We are a toy brand with our own range and no factory; our products are made under contract.
For next season we need a remote control humanoid toy robot with its handset, for children from six years.

1. **Volume and price.** 100,000 a year. It sells as a middle-priced toy, so cost counts in every item.
2. **Size.** No taller than 330 mm with the arms down. Robot and handset weigh at most 1.1 kg with cells.
3. **Moving.** On command it rolls forward at 0.15 m/s or more on a hard floor with fresh cells, turns, climbs a 3 degree slope, and moves its legs as if walking. It raises each arm from near its side to overhead.
4. **Standing.** It stays up on a 10 degree slope, facing any way, with its arms in any position.
5. **Hands.** The child works them. One holds an object of 25 g. The other fires a soft-tipped dart with under 0.08 J, and must not fire pencils, nails or other found objects.
6. **Show.** It plays sounds and lights its eyes and chest. The head turns by hand and stays where it is put.
7. **Remote.** Fifteen commands, received from any side at 4 m in a living room. We don't want to pay for radio approvals.
8. **Power.** 6 V from AA cells in the robot, AAA cells in the handset. Doors open only with a tool, and their screws can't get lost. Cells put in backwards do no harm.
9. **Rough play.** Children force arms and hold feet. Afterwards it must work as before, without adjustment. A foot withstands a pull of 67 N. It can be carried by one hand. No wires show.
10. **Colours.** White, blue and grey that can't wear through.
11. **Standards.** EN 71 and ASTM F963.
12. **Maker.** A contract toy factory that moulds plastics and assembles by hand. Its moulds open straight, without moving side cores, and the line has screwdrivers and simple fixtures, with no time for adjusting.

**Design reasoning**

**What decides the design**

The robot will weigh about 850 g with cells, or 8.3 N, and the handset 90 g. Three cases matter: a 10 degree slope with the arms up, 67 N pulling a foot sideways, and the whole robot hanging from one hand, which puts 8.3 N × 140 mm = 1.2 N m on a shoulder.

**1. Walking is a rolling shuffle**

Legs that really step need several powered joints each and active balance, too dear for this price. A fixed base on wheels is cheap but doesn't walk. I put a driven wheel under each heel and a free roller under each toe, 70 mm apart, and let the legs swing.
- Both motors together roll the robot, in turn they make it walk, and opposed they turn it.
- An upright rocker in the hip block sends one leg back as the other goes forward, so the torso stays between the feet.
- Thigh and rear link form a parallelogram that keeps the sole level, so the ankle needs no joint. Shin and foot are one pair of shells.
- The thigh is 42 mm between pivots and swings 12 degrees each way. Each foot moves 42 × sin 12° = 8.7 mm from the middle.

**2. Four gear stages fit under the ankle**

The motor is a size 130 at 6 V, giving 0.7 mN m at 10,000 rpm. With a 28 mm wheel, 0.15 m/s allows at most 97:1; I take 87:1.
- With 10-tooth pinions, two stages would need 93-tooth wheels, 47 mm across at module 0.5, on an axle 14 mm above the floor. Three need 44 teeth; with the same room round them, their case would touch the floor.
- Four stages use 35-tooth wheels, 18.2 mm across. Three identical cluster gears do the middle of the train.
- Speed: 10,000 / 87 = 115 rpm, or 0.17 m/s.
- Torque: 0.7 mN m × 87 × 0.65 = 0.04 N m, or 2.8 N at one tyre. A 3 degree slope asks 8.3 × sin 3° = 0.4 N plus rolling drag.

The acetal case and its lid carry the 2 mm gear pins, one end each, and serve as the axle's bearings.

**3. A forced arm gives way and comes back**

The loaded arm needs about 0.07 N m (an estimate). A 13 g metal-geared servo is rated at 0.075 and stalls at 0.18 N m. A friction clutch would protect it, but after slipping the arm would no longer match the servo's own sensor. I use a wound torsion spring between driver and arm instead: 1.1 N mm a degree × 90 degrees = 0.10 N m before it gives. It always returns the arm to the same place.

Commands move the arm from 26 to 176 degrees, the lower end keeping the hand off a striding knee. Stops at 0 and 180 take the child's force on a lug 2.1 mm thick and 21 mm wide.

**4. Hip pegs and rear links set the leg's strength**

The thigh turns on a hollow 14 mm peg moulded on the hip block. With 67 N sideways at the sole, 67 × 120 mm / 245 mm³ = 33 MPa at its root. At the toe, 70 mm further forward, the pull has a lever of 139 mm and gives 67 × 139 / 245 = 38 MPa, or 39 with the leg swung forward. ABS yields at around 40, which would leave almost nothing, so the hip halves are polycarbonate, which yields at around 60: 60 / 39 = 1.5. A steel shaft would be stronger, but adds pieces and a fit on each side.

A backward pull presses the rear link with 67 × 80 / 14.3 = 375 N. In ABS, 4 × 6 mm and 42 mm long, it buckles at about π² × 2,200 × 32 / 42² = 394 N. It must become 5 mm wide, which nearly doubles that.

**5. Hands that need no motor**

- **Pincer.** A button turns a bell crank, which pushes a rod and opens both jaws by 17 degrees. A spring shuts them with 11 N, so each tip presses with 11 / 2 × 9 / 45 = 1.1 N. At a friction of 0.3 two tips hold 0.66 N, and 25 g weighs 0.25 N.
- **Launcher.** Pushing in the dart cocks a plunger against a spring of about 0.21 N/mm. From 23 to 3 mm of compression it gives ½ × 0.21 × (23² − 3²) = 0.055 J.
- **Muzzle.** A plain round muzzle would take a pencil. The dart's stem is a cross, and so is the muzzle: its slots are 1.45 mm wide and admit nothing round over 2.1 mm. Thinner rods on the axis run through the plunger's 4.6 mm bore without cocking it. In the outer part of a slot, though, a wire under 1.45 mm meets the plunger's front face.

**6. Cells in the back, one board in the chest**

Cells in the feet would steady the robot, but would take two doors and supply wires through the hips. Four AA cells lie side by side behind one door in the back.

- The supply runs through a resettable fuse, a guard against reversed cells and a slide switch. It carries 1.3 A with all drives at their rating.
- Each drive has its own fuse and shunt, and is switched off when held for 0.3 s. The foot motors are also limited to 0.6 A each.
- Infrared needs no radio approval. The receiver looks through the dark visor, 65 degrees to each side.
- Cells and switch have plugs of two and three ways, so they can't be swapped.
- Motor leads run inside the thighs and knees, with an open channel on the hip block to lay them in. Six wires pass through the neck.

**7. Everything splits into half shells**

With straight-opening moulds, each section of a limb is two halves that stand on their seam. The walls of head, torso, arms and legs are 1.8 mm, drafted 1.5 degrees at the seam. Colours are separate mouldings, so they go right through.

**How it is made**

- Shells, trims, wheels and jaws: ABS, injection moulded. At this volume the moulds pay, and ribs, bosses and bearings come free.
- Gears, gearboxes, plunger, catch and rocker: acetal, for sliding. Gears and rollers have pin gates in three-plate moulds, to come out round.
- Visor, eyes, jewel and hip halves: polycarbonate. The dart's tip is TPE, moulded over its stem.
- Tyres and key mat: pressed from rubber and silicone.
- Axles: cold-headed wire with rolled knurls. Springs: coiled.
- Bought: motors, servos, speaker, switch, contacts, pins, O-rings, screws and door nuts. 55 identical 2.3 × 8 mm tapping screws close nearly everything; jaws and fingers take 1.7 × 6 mm.

**Order of assembly**

1. Load the gearboxes, close them and press on the wheels.
2. Close each thigh over its link and wires, then each lower leg over thigh, gearbox and roller.
3. Close the hip block over the rocker, screw on the legs and fit the thigh panels.
4. Wind the coupling springs into their drivers, close the upper arms, push on the servos, set to mid range, with each arm held in a jig at 107 degrees, and close the forearms over the hands.
5. Build the head. Fit switch, contacts and door nuts in the torso back.
6. Screw the main board into the torso front, lay in arms, legs and head, plug in, and screw on the back.
7. Close the handset, put in cells, let the controller find each arm's zero and test every command.

For service, the torso opens with seven screws. To change a leg, its lead is unplugged there, and one screw comes out through a hole in the thigh panel.

**Check against the brief**

1. Price: not costed; moulds, parts and assembly must be quoted before release.
2. Height: met, 296 mm with the arms down. Mass: met by estimate, 940 g together; to be weighed.
3. Speed: met by calculation, 0.17 m/s. Slope: the drive's force is enough by calculation, but at the foot of a 3 degree slope the heel skids clear the floor by less than 0.2 mm; to be tested, and if they drag, they must be raised. Turning and walking: to be tested. Arms: the range is met, 26 to 176 degrees, but with the object in hand the servo's rated 0.075 N m barely covers the estimated 0.07; the arm must be weighed, and a stronger servo fitted if it needs more.
4. 10 degree slope: to be tested. On its wheels I estimate 10.1 to 11.0 degrees with one arm up, but 9.7 to 10.3 with both. Skids under the heels, 1.4 mm off the floor, catch it when it rocks back by 3.3 degrees; in exchange they touch at small kinks in the floor. They end 24 mm behind the wheels' contact, which adds 8 degrees even if the centre of mass is 170 mm up: 9.7 + 8 − 3.3 = 14 degrees. The swing of the landing and the torso's play take part of that, so it needs a tilt table. Facing downhill with both arms up, the rollers are 70 − 29 = 41 mm ahead of the centre of mass, good for 13 degrees; with arms held forward it has to be worked out. Sideways, 56 mm / 170 mm gives 18 degrees.
5. Grip: met by calculation, though the button needs 11 to 15 N, firm for a small thumb: six-year-olds must try it, and the grip's reserve allows a softer spring. Dart energy: met, 0.055 J, or 0.062 when pushed 1.5 mm deeper with the button held. Found objects: missed. Pencils and nails over 2.1 mm are kept out, but a wire, thin nail or flat strip under 1.45 mm can cock the plunger through the outer part of a slot. The dart must become hollow and sit on a post with a closed end, blown off by the plunger's air through holes in the post's side, so that nothing pushed in can reach the plunger. That takes a seal, a barrel without a slot and a cocking knob, and tests of the shot and with pen caps on the post.
6. Sounds and lights: the speaker is in the model, but the boards are still bare; lamps and circuits have to be laid out. Head: held by a squeezed O-ring; to be tested.
7. Fifteen keys and no radio: met. Range at 4 m: to be tested. From behind, the signal arrives only by reflection, so "any side" is missed. Two more receivers must look out of the back of the head, for 3 × 130 = 390 degrees; their views overlap by only 10 degrees at each join, where reception is to be tested. Their seats and windows have to be worked out: they face 60 degrees away from the way the helmet's mould opens, and a rim that shades each view by 5 degrees would use up the overlap.
8. Cells: met. Door screws: met, washers keep them in the doors. Reversed cells: met, lips hold their flat ends 0.65 mm off the plus studs.
9. Forced arms and held feet: provided for; to be tested. Foot pull: by calculation the hip peg sees 39 MPa at most, against around 60 for its polycarbonate; to be tested once the rear link is wider. Screw holes in polycarbonate may crack, so they need a test too. Carrying by a hand: the stop should bear about 2 N m against 1.2; to be tested. Hidden wires: met.
10. Colours: met.
11. Standards: ASTM F963 is missed until the launcher can't fire found objects; the rest is to be tested.
12. Straight-opening moulds and hand assembly: met. No adjusting: not shown yet. The servo's spline steps by 17 degrees, which would leave each arm's zero to be trimmed by hand. The controller finds it instead, by running the arm up to its stop and storing where the servo's current jumps. The servo can turn 15 degrees beyond the commands each way. Pushed on with the arm in its own mid range, 101 degrees, and the spline half a step off, it would pass the stop by only 176 + 15 − 8.5 − 180 = 2.5 degrees. With the arm at 107 it passes by 2.5 + 6 = 8.5, and half a step off the other way it still comes down to 26 − 15 + 6 + 8.5 = 25.5 degrees, below the 26 it needs. That half degree leaves nothing for errors of jig and servo. At 103 degrees both ends would have 4.5, so the jig's angle must be settled on real servos. The jump in current is to be tested.

One more open point: moulded pivots need 0.2 mm of play, and I estimate that this lets the torso pitch by about 4 degrees. If the tilt table shows that to be too much, the rear links must sit further from hip and knee.

I haven't put the new launcher, the wider links or the two rear receivers into the model that follows. All three hold up its release for moulds.

design.py (build123d, millimetres) builds the pieces and their assembly, and ends with product, the parts list, where each made piece names the folder of its shop programs. Its other words: bodies: what moves as one, the first standing still; joins: how the copies of a body hold; joints: a tree, each at 0 in the pose drawn; stops: copies that meet at the end of a range; loops: pins that close a linkage; couples: gears, screws, belts and cables; followers: pushed along until they touch; rolls: how it runs on the floor; springs: their two ends; cables: drawn only; order: each copy with the way it comes from, and how far; show: about six seconds of the product at work; along: threaded on before the wire is fixed; beside: lies by the product; yearly: how many are made in a year; spec: the ratings, loads, sizes and flows of such a product; drives: what moves each axis; tools: tool points with their payload. Part 1 of 4:

FILE: design.py
"""Airbot: an infrared humanoid toy robot of moulded half shells, with its handset."""

import math
from collections import namedtuple
from functools import cache

from build123d import *


# ---------------------------------------------------------------- mouldings in general
WALL, MID_WALL, THIN = 1.8, 1.6, 1.2  # shells; inner cases and doors; ribs, trims and fingers
DRAFT, DEEP_DRAFT, SHELL_DRAFT = 1, 0.6, 1.5  # degrees: pads; ribs and bosses; shells at the seam
END_LEAN = 0.014  # draft of a shell's flat ends, as a slope
PLAY, GLUE, LEAD = 0.2, 0.05, 0.5  # running clearance, cement gap, and the lead-in of pins and bores
TALL = 60  # higher than any half shell
Screw = namedtuple("Screw", "d length post head seat")  # thread, length, its post, the bore for its head, head above the seam
BIG, SMALL = Screw(2.3, 8, 4.6, 4.8, 2.6), Screw(1.7, 6, 3.6, 3.5, 2.2)
PILOT, PILOT_DEPTH, NEST = 0.8, 15, 1  # pilot hole as a share of the screw; its depth; how far a post nests in its well
PEG_D, PEG_LONG = 2.4, 2.6  # the pegs of coloured trims
# The friction swivel of neck and elbows, along its axis: O-ring 13 x 2 in a groove, squeezed 17 %
RING_BORE, RING_CORD, SWIVEL_R, SWIVEL_BORE, SWIVEL_FLANGE = 13, 2, 8, 3.3, 10.5
SWIVEL_WALL, SWIVEL_GROOVE, SWIVEL_END = (0.3, 3.9), (1.3, 3.9), (4.2, 7)
NECK_LUG, NECK_STOP_T = (3, 12.8), 3  # half width and reach of the lug that stops the head between two ribs

# ---------------------------------------------------------------- head: x across, y up from its centre, z forward
HEAD_Z, HELMET_R, FACE_AHEAD, BACK_AHEAD, HELMET_BASE = 253, 40.5, 4, 1, -36
VISOR_WINDOW = [(0, -25.5, 40), (18.5, -23.3, 30), (30.5, -14, 14), (35, 3.5, 8), (31, 14.5, 25), (22.3, 21), (12.5, 14.8, 3)]
VISOR_FRAME, FRAME_RISE, VISOR_SUNK = 2.6, 0.8, 0.3
VISOR_WALL, VISOR_SPAN, VISOR_BACK = 1.4, (-32, 22.5), 16
CREST, CREST_RISE, CREST_TILT = [(8.7, 21.3, 3), (17, 31.5, 20), (18.5, 48)], 1.1, 45
RIDGE, RIDGE_RISE = [(0, 24.3), (5.8, 26.8, 3), (8, 31, 3), (5.5, 35.3, 3), (6, 48)], 2.2
CREST_RIB, CREST_RIB_RISE = [(10.5, 33.8, 1), (13, 33.2, 1), (14, 48), (11.3, 48)], 1.9
BACK_CREST_FOOT = 24
EYE_AT, EYE_D, EYE_LENS_D, EYE_RISE, EYE_FLANGE, EYE_LINE = (19.2, -1.7), 22, 15.4, 0.7, 1.3, 1
CHIN_HOLE_Y, CHIN_HOLE_D = -30, 1.6
EAR_FIN = [(35, 1.8, 46.5, -3.5, 8.5, 2.8), (33, 8, 45.5, 6, 8.5, 2.8), (30, 15, 43, 15, 8, 2.8), (26, 23, 39.3, 23, 7, 2.8)]
EAR_DROOP, EAR_D, EAR_TOP_D, EAR_FROM, EAR_TO, EAR_STEM = 21, 25, 21, 40.4, 47, 6.5
HEAD_SCREWS = [(-19.5, 26), (19.5, 26)]
EYE_BOARD, EYE_BOARD_Z, EYE_BOARD_SCREWS = [(25, -10, 2), (25, 10, 2), (11, 24.5, 2)], 21, [(-6, 20.5), (6, 20.5)]
RECEIVER_AT = (0, -6)  # the infrared receiver, behind a visor that is tinted to pass 940 nm: it sees 65 degrees to each side and 55 upward
SPEAKER_D, SPEAKER_H, SPEAKER_Z, SOUND_HOLE_D, SOUND_PITCH = 28, 5, 34, 2.2, 4.8
BOARD_T = 1.6

# ---------------------------------------------------------------- torso: x across, y up from the floor, z forward
# Rows: height, half width, depth of the front, depth of the back, fullness
CHEST = [(145, 29.5, 20.5, 19.5, 2.4), (151, 37, 27, 23, 2.5), (162, 46, 33, 27, 2.6), (176, 51.5, 36, 29, 2.7), (190, 49.5, 33, 28, 2.7), (204, 45, 25.5, 24, 2.7), (214.8, 38.5, 16, 16.5, 2.7)]
WAIST = [(132, 25.5, 17, 17, 2.4), (149, 26, 17.3, 17.3, 2.4)]
PELVIS = [(95, 11, 9, 10, 2.3), (98, 22, 15, 17, 2.5), (106, 29.5, 20, 24, 2.9), (118, 32.7, 22, 26, 3.4), (130, 33.2, 21.5, 25, 3.8), (134.5, 32.7, 20.5, 23, 3.7), (137, 31, 19.5, 20.5, 3.4)]
COLLAR, COLLAR_RISE = [(13, 186.5), (27, 193.5, 30), (35, 204, 30), (33, 217)], 0.8
BIB = [(0, 200.5, 12), (8, 197.5, 8), (11.5, 191.3), (20.5, 196, 15), (25, 204, 15), (24.5, 212.2)]
SLIT = [(11.8, 180.5), (24, 182.5, 60), (34, 187), (34.5, 191), (24, 186.3, 60), (11.8, 184.2)]
BIB_FLANGE = [(10.8, 178.5), (25, 180.5), (36.5, 185.5), (37, 193.5), (26, 195.5), (27, 204), (26.5, 212.3)]
CHEST_LINE, LINE_DEPTH = [(36, 191.3), (38.5, 193), (46, 184), (46.7, 184.6), (38.6, 194.2), (35.6, 192.1)], 0.4
BEZEL_Y, BEZEL, BEZEL_Z, BEZEL_TILT = 185.3, (10.6, 12.8), (30, 35.4, 37.3), 14
BEZEL_SHOULDER = 1  # by which it lies on the chest all round
JEWEL_DROP, JEWEL, JEWEL_Z = 1.2, (7, 8.6), (37.6, 39.3)
BAND_Y = (137.2, 144.7)
BUCKLE, BUCKLE_Z, BUCKLE_TOP_Z = [(0, 117), (15, 123.5, 1), (15, 131.5, 1), (12.5, 133), (12.5, 138), (14.5, 144.5)], 24, 20.6
BADGE, BADGE_T, BADGE_SUNK, BUCKLE_PEGS = [(0, 120, 0.6), (12, 125.3, 0.6), (12, 130, 0.6)], 1.5, 0.9, [(-7, 127), (7, 127)]
STUD_AT, STUD_D, STUD_Z = (17.5, 112), 9.5, 22.5
CROTCH, CROTCH_RISE = [(6, 96.5), (8, 110), (0, 114.5)], 0.8
HIP_BARREL_Y, HIP_BARREL_R, HIP_BARREL = 117.5, 18, (15, 32.4)
TORSO_SCREWS, COVER_SCREWS = [(0, 119.5), (-37, 160), (37, 160)], [(-24, 15), (25, 7)]
PACK, PACK_Z = [(33, 150.5, 4), (42, 166, 8), (42, 201, 8), (34, 212, 4)], 32  # the battery pack on the back
AA, AAA = (14.3, 50.3), (10.3, 44.3)  # IEC LR6 and LR03 cells
CELL_PITCH, BAY_Y, BAY_FLOOR = 14.8, (153.7, 208.3), 15.6
DOOR_SCREWS, DOOR_LEDGE, DOOR_EAR, DOOR_CUP = [(34.6, 195), (-34.6, 174)], 1.1, 7, 2
DOOR_SCREW, DOOR_SCREW_NECK, DOOR_SCREW_HEAD = (2, 8), (1.4, 5), (4, 1.6)  # M2 x 8, necked: it leaves its nut after 2.8 mm, and its retainer stops it after 3
RETAINER, NUT, NUT_DEPTH = (1.6, 4.5, 0.4), (3, 3), 5.2  # the washer that keeps it in the door; a knurled heat-set nut M2 x 3, and how far that lies under the screw's head
CONTACT_T, CONTACT_STUD, CONTACT_COIL, CONTACT_WIRE, CONTACT_GAP = 0.4, 0.6, 3.2, 0.5, 2.4  # battery contacts: plate, plus stud, minus coil (7 free; drawn 0.3 into its cell)
CONTACT_TAB = (2.4, 4)  # the end contacts' solder tabs reach through the bay's floor
SWITCH_AT, SWITCH, SWITCH_LEVER, SWITCH_TRAVEL = (35.6, 179), (6.9, 12.7, 8), (3, 4, 4), 4
MAIN_BOARD, MAIN_BOARD_Z, MAIN_BOARD_SCREWS = [(28, 157, 2), (35, 168, 2), (35, 203.5, 2)], 12, [(-24, 164), (24, 164), (-31, 199.5), (31, 199.5)]
SOCKETS = {"head": (-7, 199), "speaker": (7, 199), "battery": (-15, 163), "switch": (27, 175), "left servo": (27, 188), "right servo": (-27, 188), "left foot": (6, 163), "right foot": (-5, 163)}
EYE_SOCKET, PIN_PITCH, WIRE_D, SUPPLY_WIRE_D = (0, 8), 2, 1, 1.3  # JST PH plugs on 26 AWG stranded wire; XH on 24 AWG for the supply
SWITCH_PIN_PITCH = 2.5  # the switch's leads take the outer ways of a three-way JST XH plug, which doesn't go into the cells' two-way socket

# ---------------------------------------------------------------- shoulder and upper arm: y outward along the shoulder's axis, x down
SHOULDER_AT, SHOULDER_DROOP = (60, 212), 15
COVER = [(-26, 1, 14, 8, 2.1), (-21, -7.5, 21, 13.5, 2.1), (-14, -16, 28.5, 18.5, 2.1), (-5, -24, 33.5, 22.5, 2.1), (6, -30.5, 34, 24.5, 2.1), (18, -32.5, 29.5, 24, 2.1), (26, -29.5, 23.5, 21.8, 2.1), (31.5, -22, 18.6, 18.6, 2.1)]
MOUTH_R = 16
UPPER_ARM = [(-15.3, 22, 15.3, 22, 15.2, 2), (-14.8, 31.5, 15.3, 31, 15.2, 2), (-10.8, 41, 16.5, 34, 15.2, 2), (-4.5, 50.5, 19, 36, 15.3, 2), (5.5, 61, 22, 37.8, 15.7, 2)]
ELBOW_AT, ELBOW_R, ELBOW_BEND = (20.5, 55), 16.3, 25
ARM_PANEL, ARM_PANEL_RISE = [(5, 38, 5), (25, 33), (25, 42), (18, 56, 3), (7, 51, 6)], 0.7
DOME_R, DOME_Y, DOME_FACE, ARM_SCREWS = 19.5, 16.5, 14, [(-13.2, 21), (13.2, 21)]
JOURNAL_R, JOURNAL_FLANGE_R, JOURNAL_FLANGE, JOURNAL_RIB = 7, 12, (9.6, 11.7), (12, 13.6)
ARM_LUG, ARM_STOP = (16, 10.5), (13, 16, 8.6)  # reach and half width of the lug on the journal; the ribs that stop it, hanging and straight up
SERVO_Y = -2  # the underside of its ears
SERVO_CL, SERVO_W, SERVO_UP, SERVO_DOWN, SERVO_AX = 22.8, 12.2, 6.8, 15.9, 6.1  # 13 g micro servo, to its data sheet: case, and the output from its nearer end
SERVO_EARS, SERVO_ET, SERVO_HX, SERVO_HY, SERVO_HOLE = 32.3, 2.5, 27.8, 0, 2  # ears and their holes
SERVO_BOSS, SERVO_BH, SERVO_GEAR, SERVO_WIRE = 11.6, 4, 5.6, 1.1  # collar, gear cover and lead
SERVO_SPLINE, SERVO_TEETH, SERVO_SH, SERVO_SCREW = 4.8, 21, 3, 2
CLUTCH_HUB_D, CLUTCH_D, CLUTCH_Y, CLUTCH_T, CLUTCH_SEAT, CLUTCH_ARBOR_D = 8.8, 18.2, 16, 1.8, 30.6, 10  # overload coupling
# Its centring spring, 1.1 N mm a degree, is wound up by 90 degrees: it carries the loaded arm (0.07 N m) rigidly, gives either way from 0.10 N m,
# reaches the servo's stall torque (0.18 N m) only after 70 degrees, and always brings the arm back to the same place
CLUTCH_WIRE, CLUTCH_COIL_R, CLUTCH_COILS, CLUTCH_PITCH, CLUTCH_LEG, CLUTCH_WOUND, CLUTCH_RIB_Z = 1.2, 6, 8.5, 1.25, 10, 90, 7

# ---------------------------------------------------------------- forearms and hands: y from the elbow to the hand, x toward the button
FOREARM = [(-16.8, -7.8, 15.4, 7.2, 17, 2), (-22, 3, 20.5, 13.5, 21.3, 2.05), (-25.6, 18, 24.8, 24, 24.7, 2.1), (-26.8, 33, 26.3, 35, 25.8, 2.1), (-25.3, 46, 25, 46, 24.6, 2.05), (-22.6, 56, 22.6, 56, 22.4, 2), (-22, 61.5, 22, 61.5, 22, 2)]
CUFF_Y, CUFF_R, CUFF_BEAD, CUFF_BORE = 58.2, 24, 2.8, 17.5
ARM_PLATE, ARM_PLATE_RISE = [(-32, -3), (-17.5, -1, 5), (-15.5, 10, 12), (-20.5, 23), (-17, 31, 10), (-16, 46, 8), (-20, 53, 3), (-32, 54)], 0.8
BUTTON_PLATE = [(32, 15), (21, 17, 5), (20, 30, 40), (21, 44, 5), (32, 46)]
FOREARM_SCREWS = [(-16, 8), (14.5, 19), (-15.5, 50.5), (15.5, 50.5)]
BUTTON_Y, BUTTON_D, BUTTON_TOP, BUTTON_COLLAR_R, BUTTON_COLLAR, BUTTON_TRAVEL = 30, 11, 33, 8.3, (22.8, 28.6), 2.7
HAND_FLANGE_R, HAND_FLANGE, HAND_KEY = 19.2, (57.6, 59.4), 2
WRIST_PLATE_R, WRIST_PLATE = 21, (61.8, 63.4)
WRIST_DOME = [(62.5, -10, 10, 14, 2.3), (72, -9.7, 9.7, 13, 2.2), (79, -8, 8, 10, 2.1), (83, -4.8, 4.8, 6, 2), (84.3, -2, 2, 2.6, 2)]
WRIST_RIB = [(1.5, 62.5), (4, 62.5), (3.8, 74, 1), (1.7, 74, 1)]
WRIST_DOWEL = (2.4, 3)
JAW_AT, JAW_SWING, JAW_HUB_D, JAW_HUB_Z, JAW_PIN_D, LUG_D, LUG_Z = (14, 69), 17, 10, 3.4, 4.6, 13, 13.5
JAW_HEELS, JAW_HEEL_D = [(6, JAW_SWING - 36.5), (5.4, 222)], 4.4  # reach and angle of the heels that stop a jaw on the wrist plate, open and shut
LONG_JAW = [(-23, 74.5, -11.3, 77, 9.5, 3.5), (-27, 81, -13, 82.5, 10.5, 3.5), (-28.5, 90, -14.5, 89, 10.5, 3.5), (-26, 99, -15, 95.5, 10, 3.5), (-21, 109, -12.5, 104, 9.6, 3.5), (-14, 117.5, -9, 110, 9.4, 3.5), (-2, 121, -1.5, 114.2, 9, 3.5), (9, 118.5, 8.6, 115, 7.5, 3.5)]
SHORT_JAW = [(11.3, 77, 23, 74.5, 9.5, 3.5), (14, 82, 28, 79.5, 10.5, 3.5), (16, 88, 30, 88, 10.5, 3.5), (15, 94, 25.5, 97.5, 9.8, 3.5), (11.8, 101, 19, 105.5, 9.3, 3.5), (8, 107.5, 13.5, 111.5, 8.8, 3.5), (5.5, 112.3, 9, 114.2, 7.5, 3.5)]
LONG_JAW_KNUCKLE, SHORT_JAW_KNUCKLE, KNUCKLE_D, KNUCKLE_Z = (-20.8, 95), (20.3, 95), 9.5, 11
LONG_JAW_SCREWS, SHORT_JAW_SCREWS = [(-20, 83), (-15.3, 109)], [(20.5, 82.5), (14.7, 104.3)]
GRIP_RIBS = 6
LEVER, LEVER_END_D, LEVER_T, YOKE_TANG = 9, 4.6, 3.6, 7  # jaw tails, bell crank and the button's yoke
CRANK_AT, CRANK_PIN_D, ROD_W, ROD_FROM, ROD_GUIDE, JAW_SPRING_SEAT, BUTTON_STOP = (16.5, 39), 3, 4, 23, 27, 80.6, 18.1
FINGER = [(12.4, 64.7, 20, 64.7, 6.5, 3.2), (12.4, 70, 21.7, 70, 7.4, 3.2), (12.4, 78, 22, 78, 7.5, 3.2), (12.4, 83, 20.6, 83, 6.6, 3), (10.5, 88, 22, 88, 7.5, 2.9), (9, 97, 20.3, 98, 7, 2.8), (8, 105, 16.5, 106.5, 5.4, 2.5), (7.2, 112, 10.5, 113, 2.4, 2.2)]
FINGER_TURNS, FINGER_SCREW, FINGER_PEG, FINGER_KNUCKLE = (30, 150, 270), (15.5, 93), (14.4, 3), (17.2, 75)
FINGERS = len(FINGER_TURNS)
FINGER_TEETH, FINGER_RIB, FINGER_RIB_W = 7, (19, 65.5, 22.8, 77), 4.8
CLAW_STEP, CLAW_HUB_R, CLAW_FRONT, MUZZLE_D, MUZZLE_END = 64.5, 12.1, 82, 9, 87
FINGER_KEY, FINGER_KEY_W = (10.1, 67, 13.2, 81.5), 3  # cemented in a slot of the hub
BARREL, BARREL_BORE, BARREL_WALL, BARREL_RIB = (16.1, 68), 9.2, 1.3, 20
PLUNGER, PLUNGER_D, PLUNGER_BORE, FIN, FIN_HEEL, FIN_END = (25.7, 48), 8.8, 4.6, (8.3, 4.6), 6.1, 28.8
LAUNCH_SEAT, STROKE = BARREL[0] + MID_WALL, BARREL[1] - PLUNGER[1]
CATCH_T, CATCH_X, CATCH_H, CATCH_SEAT, CATCH_BEVEL = 2.4, (-13, 12.5), 9.5, -20.5, (0.9, 1.2)  # bevel and heel give the fin's ramp 1.2 of lead, against 0.4 of play
DART, DART_D, TIP_D, TIP_FROM, TIP_WIDEST = (38, 103), 4, 11, 85, 90.5
DART_SPAN, DART_BLADE, DART_PLAY = 6.6, 1.2, 0.25  # the stem is a cross of two blades, and the muzzle has that shape
SKIRT_GRIP, COCKING_ROOM, DART_NECK = 0.4, 1.5, (93, 96, 3)  # the tip's skirt stretches over the muzzle and holds the dart with about 1 N

# ---------------------------------------------------------------- legs: x backward, y up from the floor, z sideways from the leg's middle
LEG_X, HIP, KNEE, STRIDE = 48, (-2, 122), (-2, 80), 12
LINK_OFFSET, LINK_TOP_PIN_D, LINK_PIN_D, LINK_POST_D, LINK_EYE_WALL, LINK_W, LINK_T = (15, -2), 7, 5.4, 8.6, 1.7, 4, 6
LINK_POST_TURN, LINK_POST_WALL = 8.3, 2.3  # the post is drawn out to 13 along the link's pull: 35 MPa under 67 N at the foot
HIP_BLOCK, HIP_BLOCK_W, HIP_WALL, HIP_SCREWS = (-11, 105, 20, 134), 32.8, 3.4, [(15, 129.6), (6.8, 109.6), (14.8, 109.6)]
HIP_WIRE, HIP_WIRE_D, HIP_CHANNEL = (6.6, 130.3), 5.4, (4, 10, 127.6)  # where the foot's lead leaves the thigh, and the open channel on the block that it is laid in
HIP_PEG_D, HIP_PEG_WALL, HIP_TIP_D, HIP_LIP = 14, 2.6, 6.4, 2
ROCKER_Y, ROCKER_REACH, ROCKER_BALL, ROCKER_PIN_D, ROCKER_SHELF = 110.5, 34.7, 4, 4, 113.2
ROCKER_ARM, ROCKER_T = (4.5, 1.8, 1.2), 3  # half widths at the hub, near the ball and in it
WASHER = (2.7, 8, 0.8)  # DIN 9021 M2.5
THIGH = [(84, -13, 8.5, 12, 3.5), (92, -14.5, 14, 14, 3.5), (104, -15, 19, 14.5, 3.5), (122, -15, 21, 14.5, 3.4), (131, -13, 19, 14, 3.1), (137, -8.5, 14, 12, 2.8), (140.5, -1, 6.5, 6, 2.4)]
THIGH_SCREWS = [(-4, 99), (-4, 132.8)]
THIGH_PANEL, THIGH_PANEL_PEGS = [(-7, 101, 6), (9, 101, 6), (15, 118, 30), (12, 133, 8), (-7, 133, 8), (-10.5, 118, 30)], [(3, 108), (5, 126)]
KNEE_D, KNEE_W, CHEEK_D, CHEEK_W, KNEE_PIN_D = 20, 10.6, 23, 20, 7
SHIN = [(-41, 42.5, 41.5, 20, 32.7, 3), (-39, 50, 35, 37, 31.3, 2.9), (-35, 60, 28, 56, 26.8, 2.8), (-30.5, 70, 23.5, 69, 22.3, 2.8), (-26.5, 78, 21.5, 78, 19.5, 2.9), (-23.5, 82.5, 20.5, 82.5, 17.8, 3)]
SHIN_PLATE, SHIN_PLATE_RISE = [(-48, 45.5), (-27, 39.5, 2), (-24.5, 58, 60), (-15.5, 74), (-20, 77), (-48, 70)], 0.7
KNEE_CAP = [(71, -29, -10, 6, 2.2), (74.5, -33.5, -5, 12.5, 2.4), (79, -34, -4, 15.3, 2.5), (84, -32, -4, 15.5, 2.6)]
FOOT = [(2.5, -73, 43, 36.6, 2.8), (10, -72.5, 43, 36.2, 2.8), (18, -68.5, 40.8, 34, 2.8), (24, -63, 37.8, 31.6, 2.8), (30, -58, 34.5, 30.3, 2.8), (36, -50, 32, 29.3, 2.8), (42, -41, 29.5, 27.7, 2.8), (48, -31, 25.5, 25, 2.8)]
BUMPER, BUMPER_RISE = [(-80, 3.2), (-47, 3.2), (-50, 17.3, 5), (-80, 17.7)], 1.9
TONGUE, TONGUE_Y, TONGUE_RISE = [(-54.4, -0.5), (-53.4, 9.5, 20), (-48.5, 16, 10), (-36, 17.5), (-36, -0.5)], (30, 45), 0.7  # its outline from above, and the heights between which it lies
HEEL_SKID, HEEL_SKID_W = [(35, 3.2), (39, 1.4, 2), (44.2, 1.4, 0.3), (44.2, 3.2)], 8  # a robot that rocks back on its wheels lands on it after 3 degrees
FOOT_TRIM = [(-80, 18.1), (-49.5, 17.7, 5.4), (-46.5, 4), (49, 4), (49, 16), (0, 21, 100), (-28, 24.5, 12), (-40, 37), (-48.5, 30.5, 30), (-57, 26, 20), (-80, 24.5)]
FOOT_TRIM_PEGS = [(-30, 12), (8, 12)]
ANKLE, ANKLE_D, ANKLE_Z = (-4, 45), 22, 33
LEG_SCREWS = [(-25, 77), (-64, 10.5), (26, 35), (16.5, 63)]
ROLLER_AT, ROLLER_W, ROLLER_PIN = (-50, 8), 16, (2, 40)

# ---------------------------------------------------------------- foot drive: the axle at the origin, the motor toward -x
AXLE_AT, GEARBOX_TILT, AXLE_D, AXLE_Z, AXLE_BEVEL = (20, 14), 8, 2.5, (-21.5, 12), 0.3
MODULE, MOTOR_TEETH, PINION_TEETH, WHEEL_TEETH, SHIFT, BACKLASH = 0.5, 10, 12, 35, 0.3, 0.1
GEAR_W, AXLE_GEAR_W, PINION_W, GEAR_STEP, GEAR_FIRST, CHAMBER_DEPTH, CHAMBER_R, GEAR_PIN, GEAR_PLAY = 2.6, 4.6, 5.2, 3.2, 2.4, 19, 10.4, (2, 20), 0.1
GEAR_SPACING = MODULE * (PINION_TEETH + WHEEL_TEETH) / 2
CLUSTER_X = [-GEAR_SPACING * k for k in (3, 2, 1)]
MOTOR_X = CLUSTER_X[0] - MODULE * (MOTOR_TEETH + WHEEL_TEETH) / 2
RATIO = WHEEL_TEETH / MOTOR_TEETH * (WHEEL_TEETH / PINION_TEETH) ** 3  # 87 : 1
CHAMBER_TOP = -MID_WALL / 2
CHAMBER_END = CHAMBER_TOP - CHAMBER_DEPTH
GEARBOX_EARS, GEARBOX_SCREWS, GEARBOX_PEG_D = [(-60.5, 0), (-18, 17)], [(-35, 13.2), (-3, 13.2), (-55.4, -10.5)], 3
MOTOR_D, MOTOR_FLATS, MOTOR_LONG, MOTOR_CAP, MOTOR_BOSS, MOTOR_SHAFT = 20.1, 15.1, 25, 5, (6.1, 1.6), (2, 9)  # size 130
WHEEL_D, RIM_D, TYRE_BORE, WHEEL_Z = 2 * AXLE_AT[1], 23, 21.8, (2, 12)  # the tyre is stretched 5 %

# ---------------------------------------------------------------- handset: the middle of its ring at the origin, the seam at z = 0
HANDSET = [(13, 31.5, 31.4), (31.5, 13, 31.4), (32, -14, 6), (20, -76, 2), (12.5, -83, 2)]
HANDSET_SIDE, HANDSET_TOP, HANDSET_BEVEL, HANDSET_DEPTH, DIAL_TOP = 5.5, 10.5, 40, 15, 11.8
HANDSET_RING, HANDSET_RING_H, DIAL_LINE, DIAL_CIRCLE_D = (46, 60), 3.8, 0.9, 41
KEY_PANEL, KEY_PANEL_RISE = [(24.5, -15), (20.6, -33, 8), (19.4, -52, 8), (16, -62, 8), (11.5, -77.5, 1)], 0.6
CENTRE_KEY_D, ARROW_KEY, KEY_RISE = 15, [(-7, 10, 1.2), (7, 10, 1.2), (0, 18.8, 1.5)], 2
KEY_ROWS, LONG_KEY = [(-38.5, 13.3, 10.6, 8, 15), (-49.5, 12.6, 10.6, 8, 15), (-59.5, 10.8, 7.9, 7.8, 0)], (-69, 19, 6.6)  # y, pitch, width, height, slant of the outer keys
LAMP_HOLE_Y, LAMP_HOLE_D = -31.7, 1.8
KEY_BOARD, KEY_BOARD_Z = [(10, 25, 20), (25, 10, 20), (25, -16, 3), (16, -73.3, 2)], 4.6
MAT_T, KEY_TRAVEL, PILL, MAT_FOOT_D = 0.6, 0.8, (3, 0.5), 2.2
MAT_FEET = [(0, 21.5), (8.3, 8.3), (21.5, 0), (8.3, -8.3), (7, -32.8), (19, -32.5), (6.5, -44), (18.3, -44), (5.8, -54.7), (16.7, -55.2), (5.5, -64.1), (14, -65.5), (0, -21.5)]
HANDSET_SCREWS = [(-15, 13), (15, 13), (-15, -13), (15, -13), (0, -79.2)]
LAMP_Y, LAMP_LEG, LAMP_PADS = HANDSET[0][1] - MID_WALL - 1.1, 0.5, (1.27, 19)
SMALL_CELL_PITCH, SMALL_BAY_Y, SMALL_BAY_FLOOR, SMALL_DOOR_SCREWS = 10.8, (-63.3, -14.7), 2.6, [(0, -68.3), (0, -9.7)]

SIDES = (1, -1)
ARM_RAISED, FOREARM_TWISTED = {1: 28, -1: 26}, {1: -55, -1: -9}
HANDSET_AT, HANDSET_TURNED = (119, -56), -17
# The controller swings an arm from just before the striding knee to overhead; by hand it goes on to its stops at 0 and 180. The driver is pushed on
# the spline with the servo in mid range and the arm at 107. With its spare 15 degrees each way the servo then passes the upper stop on any of the
# spline's steps of 17, and the controller finds the arm's zero there
ARM_RANGE, NECK_RANGE = (26, 176), 30


# ---------------------------------------------------------------- forms that the mouldings are built from
# Every moulding is drawn with its mould opening along z; a half shell stands on its seam, z = 0.
ADD, CUT, KEEP = Mode.ADD, Mode.SUBTRACT, Mode.INTERSECT
ON = (Align.CENTER, Align.CENTER, Align.MIN)


def polar(radius, angle, about=(0, 0)):
    return about[0] + radius * math.cos(math.radians(angle)), about[1] + radius * math.sin(math.radians(angle))


def both(half):
    """A symmetric outline from the corners of its +x half."""
    return [*half, *((-p[0], *p[1:]) for p in half[::-1] if p[0])]


def oblong(x0, y0, x1, y1, radius=0):
    return [(x, y, radius) for x, y in ((x0, y0), (x1, y0), (x1, y1), (x0, y1))]


def outline(corners, z=0, grow=0):
    """The edges round corners (x, y) or (x, y, radius), moved outward by grow. A radius shrinks to what its sides allow."""
    if sum(p[0] * q[1] - p[1] * q[0] for p, q in zip(corners, [*corners[1:], corners[0]])) < 0:
        corners = corners[::-1]
    spots, bends = [Vector(p[0], p[1], z) for p in corners], []
    for k, spot in enumerate(spots):
        before, after = spot - spots[k - 1], spots[(k + 1) % len(spots)] - spot
        a, b = before.normalized(), after.normalized()
        turn = math.atan2(a.cross(b).Z, a.dot(b))
        out, half = Vector(a.Y + b.Y, -a.X - b.X).normalized(), math.tan(abs(turn) / 2)
        tip = spot + out * (grow / math.cos(turn / 2))
        if radius := corners[k][2] if len(corners[k]) > 2 else 0:
            radius = max(min(radius, 0.47 * min(before.length, after.length) / half) + grow * math.copysign(1, turn), 0.1)
            bends.append((tip - a * radius * half, tip - out * math.copysign(radius * (1 / math.cos(turn / 2) - 1), turn), tip + b * radius * half))
        else:
            bends.append((tip,))
    edges = []
    for bend, following in zip(bends, [*bends[1:], bends[0]]):
        if len(bend) > 1:
            edges.append(Edge.make_three_point_arc(*bend))
        edges.append(Edge.make_line(bend[-1], following[0]))
    return edges


def pad(corners, z0, z1, draft=DRAFT, grow=0):
    """A drafted extrusion, true to its outline at z0. It narrows toward z1; a negative draft widens it."""
    near, far = outline(corners, z0, grow), outline(corners, z1, grow - abs(z1 - z0) * math.tan(math.radians(draft)))
    sides = [Face(Wire.make_polygon([a @ 0, a @ 1, b @ 1, b @ 0])) if a.geom_type == GeomType.LINE else Shell.make_loft([Wire(a), Wire(b)], ruled=True).face() for a, b in zip(near, far)]
    return Solid(Shell([Face(Wire(near)), Face(Wire(far)), *sides]))


def peg(at, d, z0, z1, draft=DRAFT):
    """A round pad, d across at z0."""
    plane, length = Plane((*at, z0), x_dir=(0.8, 0.6, 0), z_dir=(0, 0, z1 - z0)), abs(z1 - z0)
    return Solid.make_cone(d / 2, d / 2 - length * math.tan(math.radians(draft)), length, plane) if draft else Solid.make_cylinder(d / 2, length, plane)


def pin(at, d, tip, root, draft=DEEP_DRAFT, lead=LEAD):
    """A round pad that is d across at its tip, has a lead-in there, and widens toward its root."""
    step, wide = math.copysign(lead, root - tip), d / 2 + abs(root - tip) * math.tan(math.radians(draft))
    return Pos(*at) * Rot(0, 0, 53) * turned([(0, tip), (d / 2 - lead, tip), (d / 2, tip + step), (wide, root), (0, root)])


def mouth(at, d, z, way, lead=LEAD):
    """The lead-in of a hole of d that opens at z, upward (1) or downward (-1), to be cut."""
    return peg(at, d + 2 * (lead + PLAY), z + way * PLAY, z - way * (lead + PLAY), 45)


def roll(radius, y0, y1, draft=DRAFT):
    """The upper half of a cylinder along y, its ends drafted."""
    return Solid.make_cylinder(radius, y1 - y0 + 4, Plane((0, y0 - 2, 0), x_dir=(0, 0, -1), z_dir=(0, 1, 0))) & pad(oblong(-radius - 2, y0, radius + 2, y1), 0, radius + 1, draft)


def bore(radius, y0, y1):
    """A cylinder along y on the seam, to cut a half bearing."""
    return Solid.make_cylinder(radius, y1 - y0, Plane((0, y0, 0), x_dir=(0, 0, -1), z_dir=(0, 1, 0)))


def level(rows):
    """Rows (y, x0, x1, height, fullness) that lie square to y, as rows from rim to rim."""
    return [(x0, y, x1, y, high, full) for y, x0, x1, high, full in rows]


def spaced(rows, count):
    """So many rows at even steps, on curves that pass through the given ones without overshooting."""
    steps = [max(math.dist(a[:2], b[:2]), math.dist(a[2:4], b[2:4]), math.hypot(math.dist(a[:4], b[:4]) / 2, a[4] - b[4])) for a, b in zip(rows, rows[1:])]
    rates = [[(v - u) / h for u, v in zip(a, b)] for a, b, h in zip(rows, rows[1:], steps)]
    slopes = [rates[0], *([2 * p * q / (p + q) if p * q > 0 else 0 for p, q in zip(a, b)] for a, b in zip(rates, rates[1:])), rates[-1]]
    out = []
    for i in range(count):
        s, k = i * sum(steps) / (count - 1), 0
        while k < len(steps) - 1 and s > steps[k]:
            s, k = s - steps[k], k + 1
        t, h = s / steps[k], steps[k]
        out.append([(1 + 2 * t) * (1 - t) ** 2 * a + t * (1 - t) ** 2 * h * p + t * t * (3 - 2 * t) * b + t * t * (t - 1) * h * q for a, b, p, q in zip(rows[k], rows[k + 1], slopes[k], slopes[k + 1])])
    return out


def frame_of(row):
    a, b = complex(*row[:2]), complex(*row[2:4])
    return (a + b) / 2, (b - a) / abs(b - a)


def inset(rows, wall, closed):
    """The rows of the surface that lies a wall further in (out, if negative); it stops a wall short of a closed end."""
    fine, out, sign = spaced(rows, 160), [], math.copysign(1, wall)
    for k, row in enumerate(fine):
        middle, across = frame_of(row)
        seen = [((complex(*r[:2]) - middle) / across, (complex(*r[2:4]) - middle) / across, r[4]) for r in fine[max(k - 30, 0):k + 31]]
        reach = lambda spots: sign * min(sign * size - math.sqrt(wall**2 - off**2) for size, off in spots if abs(off) < abs(wall))
        left, right = reach((-a.real, a.imag) for a, _, _ in seen), reach((b.real, b.imag) for _, b, _ in seen)
        high = reach((h, (a + b).imag / 2) for a, b, h in seen)
        gaps = [abs(((middle - frame_of(end)[0]) / frame_of(end)[1]).imag) if abs(k - i) < 50 else math.inf for i, end in ((0, fine[0]), (159, fine[-1]))]
        if min(left + right, high) > 1.2 and all(gap >= wall for gap, shut in zip(gaps, closed) if shut):
            a, b = middle - left * across, middle + right * across
            out.append((a.real, a.imag, b.real, b.imag, high, row[5]))
    return out


def arch(row, lean, flare):
    """The section of a row: an arch from rim to rim (fullness 2 is an ellipse, 4 nearly square), with draft on its legs."""
    (middle, across), half, high, power = frame_of(row), math.dist(row[:2], row[2:4]) / 2, row[4] + 1, 2 / row[5]
    narrow = min(flare * high, 0.4 * half)
    turns = [math.pi / 2 * (1 - math.cos(k * math.pi / 120)) for k in range(121)]
    rises = [abs(math.sin(t)) ** power if 0 < k < 120 else 0 for k, t in enumerate(turns)]
    fine = [(-(half - narrow * r) * math.copysign(abs(math.cos(t)) ** power, math.cos(t)), high * r) for t, r in zip(turns, rises)]
    run = [0]
    for p, q in zip(fine, fine[1:]):
        run.append(run[-1] + math.dist(p, q))
    place = lambda u, z: Vector((spot := middle + across * complex(u, lean * (z - 1))).real, spot.imag, z - 1)
    points = []
    for s in (run[-1] * k / 10 for k in range(11)):
        i = min(sum(r <= s for r in run), 120) - 1
        points.append(place(*(p + (q - p) * (s - run[i]) / (run[i + 1] - run[i]) for p, q in zip(fine[i], fine[i + 1]))))
    legs = [(place(narrow, way * high) - place(0, 0)).normalized() * run[-1] / 10 for way in (1, -1)]
    return Wire([Edge.make_spline(points, legs, parameters=list(range(11)), scale=False), Edge.make_line(points[-1], points[0])])


def skin(rows, wall=0, closed=(True, True), below=0):
    """A smooth half body over the seam, through rows (x, y, x, y, height, fullness) from rim to rim, the first rim on the left.
    With a wall: the room inside it, or a relief over it. below: how far it runs on under the seam."""
    return lofted(tuple(map(tuple, rows)), wall, closed, below)


@cache
def lofted(rows, wall, closed, below):
    count = 2 if len(rows) == 2 else min(2 * len(rows) + 2, 18)
    rows = spaced(inset(rows, wall, closed) if wall else rows, count)
    slope, arches = math.tan(math.radians(SHELL_DRAFT)), []
    for k, row in enumerate(rows):
        a, b, across = rows[max(k - 1, 0)], rows[min(k + 1, count - 1)], frame_of(row)[1]
        moves = [(complex(*b[i:i + 2]) - complex(*a[i:i + 2])) / across for i in (0, 2)]
        steep = min(max(abs(m) / max(abs(m.imag), 0.01) for m in moves), 2.5)
        arches.append(arch(row, END_LEAN * (1 - 2 * k / (count - 1)), slope * steep))
    return Solid.make_loft(arches).split(Plane.XY.offset(-below), Keep.TOP).solid()


def room_of(rows, wall=WALL, closed=(True, True)):
    return skin(rows, wall, closed, below=0.5)


def ring(at, outside, inside, z0, z1, draft=DRAFT):
    """A tube, to size at z0; its wall thins toward z1."""
    return peg(at, outside, z0, z1, draft) - peg(at, inside, z0, z1, -draft)


def rib(x0, y0, x1, y1, z=-1):
    """A rib from a shell's wall down to z, to be taken out of its room."""
    return pad(oblong(x0, y0, x1, y1), z, TALL / 2, -DEEP_DRAFT)


def notch(x0, y0, x1, y1, z):
    """An opening in the seam, z deep."""
    return pad(oblong(x0, y0, x1, y1), z, -2, -DRAFT)


def socket(at, d, z, depth=TALL):
    """A hollow post from a shell's wall down to z that takes a pin of d, to be taken out of its room."""
    return peg(at, d + PLAY + 2 * THIN, z, TALL, -DEEP_DRAFT) - peg(at, d + PLAY + 0.1, z - 1, z + depth, DEEP_DRAFT) - mouth(at, d + PLAY + 0.1, z, -1, 0.4)


def bosses(spots, wells, screw=BIG, d=None):
    """The screw wells of one half or the posts of the other, to be taken out of its room."""
    if wells:
        return [peg(at, d or screw.head + 2 * THIN, -NEST, TALL, -DEEP_DRAFT) for at in spots]
    return [peg(at, d or screw.post, -NEST, TALL, -DEEP_DRAFT) - pilot(at, screw, -NEST) for at in spots]


def pilot(at, screw, z, depth=PILOT_DEPTH):
    return peg(at, PILOT * screw.d, z - 0.2, z + depth, DEEP_DRAFT)


def board_posts(spots, z):
    return [peg(at, BIG.post, z, TALL, -DEEP_DRAFT) - pilot(at, BIG, z) for at in spots]


def finish_bosses(spots, wells, screw=BIG):
    """Bores the wells for screw and post, or gives each post the spigot that nests in its well."""
    spigot = screw.post - 0.4
    if wells:
        add([peg(at, screw.head, screw.seat, TALL, -DEEP_DRAFT) + peg(at, screw.d + PLAY, 0, screw.seat + 1, 0) + peg(at, spigot + PLAY, -1, NEST, 0) for at in spots], mode=CUT)
    else:
        add([pin(at, spigot, -NEST, 0, 0, 0.1 * spigot) - pilot(at, screw, -NEST) for at in spots])


def relief(rows, rise, corners):
    """A raised panel on a skin."""
    return skin(rows, -rise) & pad(corners, -0.5, TALL, DEEP_DRAFT)


def height_of(rows, at):
    return max(point.Z for point, _ in skin(rows).find_intersection_points(Axis((*at, 0), (0, 0, 1))))


def trim(rows, corners, pegs=()):
    """A coloured shell that lies on a skin, with pegs that go through it."""
    with BuildPart() as cover:
        add(relief(rows, THIN + GLUE, corners))
        add(skin(rows, -GLUE, below=0.5), mode=CUT)
        for at in pegs:
            add(peg(at, PEG_D, height_of(rows, at) + THIN / 2, height_of(rows, at) - PEG_LONG, 0))
    return cover.part


def peg_holes(rows, spots):
    return [peg(at, PEG_D + 2 * GLUE, height_of(rows, at) - PEG_LONG - 0.3, TALL, -DEEP_DRAFT) for at in spots]


def swivel():
    """Half of the spigot of a friction swivel, along y; the wall that it turns in lies between its shoulder at y = 0 and its flange."""
    with BuildPart() as spigot:
        add([roll(SWIVEL_R, -THIN, SWIVEL_GROOVE[0]), roll(RING_BORE / 2, 0, SWIVEL_END[1] - 1), roll(SWIVEL_FLANGE, *SWIVEL_END)])
    return spigot.part


def turned(profile):
    """A solid of revolution about z, from its corners (radius, z)."""
    with BuildPart() as solid:
        with BuildSketch(Plane.XZ):
            Polygon(*profile, align=None)
        revolve(axis=Axis.Z)
    return solid.part


def other_hand(shape):
    """The mirror image of a half in its seam."""
    with BuildPart() as piece:
        add(shape)
        mirror(about=Plane.XY, mode=Mode.REPLACE)
    return piece.part


def left_and_right(*shapes):
    return [copy for shape in shapes for copy in (shape, shape.mirror(Plane.YZ))]


def moved(place, spots):
    return [tuple((place * Pos(*at)).position)[:2] for at in spots]


def bar(a, b, width):
    """The corners of a bar from a to b."""
    side = complex(b[0] - a[0], b[1] - a[1]) * 1j * width / 2 / math.dist(a, b)
    return [(end[0] + k * side.real, end[1] + k * side.imag) for end, k in ((a, 1), (a, -1), (b, -1), (b, 1))]


# ---------------------------------------------------------------- head
NECK = Pos(0, HELMET_BASE) * Rot(0, 0, 180)
EAR = Rot(0, 0, -90 - EAR_DROOP)
VISOR_R = HELMET_R - WALL - GLUE


@cache
def dome(radius, ahead=FACE_AHEAD, below=0):
    """A ball whose centre lies ahead of the seam, run out to the seam with draft."""
    start = polar(radius, SHELL_DRAFT, (0, ahead))
    with BuildPart() as ball:
        with BuildSketch(Plane((0, 0, 0), x_dir=(0.6, -0.8, 0), z_dir=(-0.8, -0.6, 0))):
            with BuildLine():
                Polyline(start, (start[0] + (start[1] + below) * math.tan(math.radians(SHELL_DRAFT)), -below), (0, -below), (0, ahead + radius))
                RadiusArc((0, ahead + radius), start, radius)
            make_face()
        revolve(axis=Axis.Z)
    return ball.part


def leaning(corners, radius, ahead):
    """A pad through these corners on the helmet that stands square to the forehead."""
    depth = lambda x, y: ahead + math.sqrt(max(radius**2 - x * x - y * y, 0))
    tilt = Rot(-CREST_TILT, 0, 0)
    return tilt * pad([(x, (tilt.inverse() * Pos(x, y, depth(x, y))).position.Y, *more) for x, y, *more in corners], 10, TALL, DEEP_DRAFT)


def helmet_half(back):
    ahead = BACK_AHEAD if back else FACE_AHEAD
    panel = lambda rise, corners, grow=0, below=0: dome(HELMET_R + rise, ahead, below) & pad(corners, -1, TALL, DEEP_DRAFT, grow)
    ridge = [(RIDGE[-1][0], BACK_CREST_FOOT, 3), RIDGE[-1]] if back else [(RIDGE[2][0], RIDGE[0][1] - 2), *RIDGE[2:]]
    with BuildPart() as room:
        add([dome(HELMET_R - WALL, ahead, 0.5), panel(CREST_RISE - WALL, both(CREST), -WALL - 3, 0.7), *left_and_right(room_of(EAR_FIN))])
        add(pad(oblong(-30, HELMET_BASE - 8, 30, HELMET_BASE + WALL), -1, TALL, -DRAFT), mode=CUT)
        add(bosses(HEAD_SCREWS, wells=back), mode=CUT)
        if back:  # the speaker's seat
            add(peg((0, 0), SPEAKER_D + 2 * GLUE + 2 * THIN, SPEAKER_Z - 2, TALL, -DRAFT) - peg((0, 0), SPEAKER_D + 2 * GLUE, 0, SPEAKER_Z, 0) - peg((0, 0), SPEAKER_D - 4, 1, TALL, DRAFT), mode=CUT)
        else:
            add(board_posts(EYE_BOARD_SCREWS, EYE_BOARD_Z + BOARD_T), mode=CUT)
    with BuildPart() as helmet:
        add(dome(HELMET_R, ahead))
        add(dome(HELMET_R + CREST_RISE, ahead) & leaning(both(CREST), HELMET_R + CREST_RISE, ahead))
        tip = leaning(both([*RIDGE[:2], (RIDGE[2][0] + 1, RIDGE[2][1] + 1), (CREST[1][0], TALL)]), HELMET_R + RIDGE_RISE, ahead)
        add([panel(RIDGE_RISE, both(ridge)) & tip, *left_and_right(panel(CREST_RIB_RISE, CREST_RIB))])
        if not back:
            add(panel(FRAME_RISE, both(VISOR_WINDOW), VISOR_FRAME))
        add(left_and_right(skin(EAR_FIN)))
        add([pad(oblong(-30, HELMET_BASE - 8, 30, HELMET_BASE), -1, TALL, -DRAFT), *left_and_right(EAR * pad(oblong(-EAR_D / 2, EAR_FROM - GLUE, EAR_D / 2, TALL), -0.5, TALL / 2, -DEEP_DRAFT))], mode=CUT)
        add(room.part, mode=CUT)
        add(NECK * swivel())
        if back:
            add(NECK * pad(oblong(-NECK_LUG[0], SWIVEL_END[0] + 0.3, NECK_LUG[0], SWIVEL_END[1] - 0.2), NECK_LUG[1], SWIVEL_FLANGE - 1, 0))
        add([NECK * bore(SWIVEL_BORE, -4, 8), *left_and_right(EAR * bore(EAR_STEM / 2 + GLUE, HELMET_R - 5, HELMET_R + 2))], mode=CUT)
        finish_bosses(HEAD_SCREWS, wells=back)
        if back:
            holes = [(0, 0), *(polar(SOUND_PITCH, 60 * k) for k in range(6)), *(polar(2 * SOUND_PITCH, 30 * k + 15) for k in range(12))]
            add([peg(at, SOUND_HOLE_D, SPEAKER_Z, TALL, -DRAFT) for at in holes], mode=CUT)
        else:
            add([pad(both(VISOR_WINDOW), VISOR_BACK, TALL, -DEEP_DRAFT), peg((0, CHIN_HOLE_Y), CHIN_HOLE_D, VISOR_BACK, TALL, -DEEP_DRAFT)], mode=CUT)
    return helmet.part


def make_helmet_front():
    return helmet_half(back=False)


def make_helmet_back():
    return other_hand(helmet_half(back=True))


def make_visor():
    """Its face fills the helmet's window; its rim is cemented behind it."""
    with BuildPart() as visor:
        add(dome(VISOR_R) & pad(oblong(-TALL, VISOR_SPAN[0], TALL, VISOR_SPAN[1]), VISOR_BACK, TALL))
        add(dome(HELMET_R - VISOR_SUNK) & pad(both(VISOR_WINDOW), VISOR_BACK + 1, TALL, DEEP_DRAFT, -GLUE))
        add(dome(VISOR_R - VISOR_WALL, below=0.5), mode=CUT)
        add(left_and_right(peg(EYE_AT, EYE_D + 2 * GLUE, VISOR_BACK + 4, TALL, -DEEP_DRAFT)), mode=CUT)
        add([peg(at, BIG.post + 0.5, EYE_BOARD_Z, TALL, -DEEP_DRAFT) for at in EYE_BOARD_SCREWS], mode=CUT)
    return visor.part

def make_eye():
    """A lens in a ring that is nicked on both sides, curved like the visor; its flange is cemented behind it."""
    at, face, behind = (math.hypot(*EYE_AT), 0), HELMET_R - VISOR_SUNK, VISOR_R - VISOR_WALL - GLUE
    with BuildPart() as eye:
        add(dome(face + EYE_RISE) & peg(at, EYE_D, VISOR_BACK + 4, TALL, DEEP_DRAFT))
        nicks = pad(oblong(at[0] - EYE_D, -EYE_LINE / 2, at[0] + EYE_D, EYE_LINE / 2), VISOR_BACK + 4, TALL, -DEEP_DRAFT)
        add(peg(at, EYE_LENS_D + 2 * EYE_LINE, VISOR_BACK + 4, TALL, -DEEP_DRAFT) + nicks - peg(at, EYE_LENS_D, VISOR_BACK + 3, TALL + 1, DEEP_DRAFT) - dome(face), mode=CUT)
        add(dome(behind) & peg(at, EYE_D + 2 * EYE_FLANGE, VISOR_BACK, TALL, DEEP_DRAFT))
        add(dome(behind - MID_WALL, below=0.5), mode=CUT)
        add(dome(face - MID_WALL) & peg(at, EYE_D - 2 * MID_WALL, VISOR_BACK, TALL, DEEP_DRAFT), mode=CUT)
    return eye.part


def make_ear_cap():
    high, foot, top = EAR_TO - EAR_FROM, EAR_D / 2, EAR_TOP_D / 2
    with BuildPart() as cap:
        add(turned([(0, high), (top - 1, high), (top, high - 1), (foot, 0), (foot - MID_WALL, 0), (top - MID_WALL + 0.2, high - MID_WALL), (0, high - MID_WALL)]))
        add(ring((0, 0), top + 4, top + 2, high - 0.4, high + 1, -DRAFT), mode=CUT)
        add(peg((0, 0), EAR_STEM - GLUE, -3, high - 1, -DEEP_DRAFT) - peg((0, 0), EAR_STEM - 2 * THIN, -4, high - MID_WALL, DEEP_DRAFT))
    return cap.part


def bare_board(corners, holes, d):
    with BuildPart() as board:
        add(Solid.extrude(Face(Wire(outline(corners))), (0, 0, BOARD_T)))
        with Locations(*holes):
            Hole(d / 2)
    return board.part


def make_eye_board():
    return bare_board(both(EYE_BOARD), EYE_BOARD_SCREWS, BIG.d + PLAY)


# ---------------------------------------------------------------- torso
SHOULDER = Pos(*SHOULDER_AT) * Rot(0, 0, -90 - SHOULDER_DROOP)
NECK_SEAT = Pos(0, HEAD_Z) * NECK
HIP_AXIS = Pos(0, HIP_BARREL_Y) * Rot(0, 0, -90)
CASE_SCREWS = [*TORSO_SCREWS, *((side * x, y) for side in SIDES for x, y in moved(SHOULDER, COVER_SCREWS))]
BAY = oblong(-2 * CELL_PITCH, BAY_Y[0], 2 * CELL_PITCH, BAY_Y[1], 1)


def trunk(rows, back=False):
    return level([(y, -wide, wide, rear if back else front, full) for y, wide, front, rear, full in rows])


def oval(size, z, grow=0, drop=0):
    """An ellipse round the jewel, leaning like the chest there."""
    tilt = math.radians(BEZEL_TILT)
    plane = Plane((0, BEZEL_Y - drop, z + drop * math.tan(tilt)), x_dir=(1, 0, 0), z_dir=(0, math.sin(tilt), math.cos(tilt)))
    return Wire(Edge.make_ellipse(size[0] + grow, (size[1] + grow) / math.cos(tilt), plane))


def oval_pad(size, steps, drop=0):
    """A solid through such ellipses, each given as (z, how much larger)."""
    return Solid.make_loft([oval(size, z, grow, drop) for z, grow in steps], ruled=True)


def tongue(bay, at, width):
    """A bar from a screw to the nearest side of a battery bay."""
    return bar(at, [min(max(at[k], bay[0][k]), bay[2][k]) for k in (0, 1)], width)


def door_plate(bay, screws, z0, z1, grow=0):
    return pad(bay, z0, z1, 0, DOOR_LEDGE + grow) + [pad(tongue(bay, at, DOOR_EAR - 1), z0, z1, 0, grow) for at in screws]


def bay_walls(bay, floor, face, screws):
    """What stands inside a shell round its battery bay: walls, and the pockets for the door's screws with the bosses for their nuts."""
    head = face - DOOR_CUP
    return [pad(bay, floor - MID_WALL, TALL, -DEEP_DRAFT, MID_WALL + 0.3), *(peg(at, DOOR_EAR + 2 * MID_WALL, head - 2 * MID_WALL, TALL, -DRAFT) + peg(at, NUT[0] + 2 * WALL, head - NUT_DEPTH - NUT[1], face, -DRAFT) for at in screws)]


def cut_bay(bay, floor, face, screws, pitch, cells):
    """Sinks a battery bay with its door seat, parts the cells by low ribs, slots the ends for the contacts and the floor for their two solder tabs.
    The lips of the slots keep a reversed cell's flat end off the plus stud."""
    seat, (y0, y1), edges = face - MID_WALL, (bay[0][1], bay[2][1]), [pitch * (k - cells / 2) for k in range(cells + 1)]
    with BuildPart() as hollow:
        add(pad(bay, floor, face + 1, -DEEP_DRAFT))
        add([pad(oblong(x - 0.6, y0 + 5, x + 0.6, y1 - 5), floor - 1, floor + pitch / 5) for x in edges[1:-1]], mode=CUT)
        for end, way, lines in ((y0, 1, edges[::2]), (y1, -1, [edges[0], *edges[1::2], edges[-1]])):
            web, lip, slot = CONTACT_GAP / 2 - GLUE, CONTACT_GAP / 2 + 0.9, end + way * (CONTACT_T + 0.05)
            half = [(web, end - way), (web, slot), (lip, slot), (lip, slot + way * THIN)]
            add([Pos(x, 0) * pad(both(half), floor - 0.1, floor + pitch / 2, DEEP_DRAFT) for x in lines], mode=CUT)
    nut = face - DOOR_CUP - NUT_DEPTH
    add([hollow.part, door_plate(bay, screws, seat, face + 1, PLAY), *(peg(at, DOOR_EAR + PLAY, seat - DOOR_CUP, face + 1, -DRAFT) for at in screws)], mode=CUT)
    add([peg(at, RETAINER[1] + 2 * PLAY, seat - DOOR_CUP - RETAINER[2] - 0.3, seat, 0) + peg(at, DOOR_SCREW[0] + 2 * PLAY, nut - 1, seat, 0) + peg(at, NUT[0], nut + 1, nut - NUT[1] - 0.5, 0) + mouth(at, NUT[0], nut - NUT[1], -1, 0.3) for at in screws], mode=CUT)
    tab_way = pad(oblong(-CONTACT_TAB[0] / 2 - 0.4, y1 - 1.1, CONTACT_TAB[0] / 2 + 0.4, y1 + 0.15), floor + 0.6, floor - MID_WALL - 0.5, -DRAFT)
    add([Pos(side * (edges[-1] - pitch / 2), 0) * tab_way for side in SIDES], mode=CUT)


def door(bay, screws):
    with BuildPart() as lid:
        add([door_plate(bay, screws, 0, MID_WALL), *(peg(at, DOOR_EAR, 0, MID_WALL + DOOR_CUP) for at in screws)])
        add([peg(at, DOOR_SCREW_HEAD[0] + 0.6, DOOR_CUP, -1, 0) + peg(at, DOOR_SCREW[0] + PLAY, 0, TALL, 0) for at in screws], mode=CUT)
    return lid.part
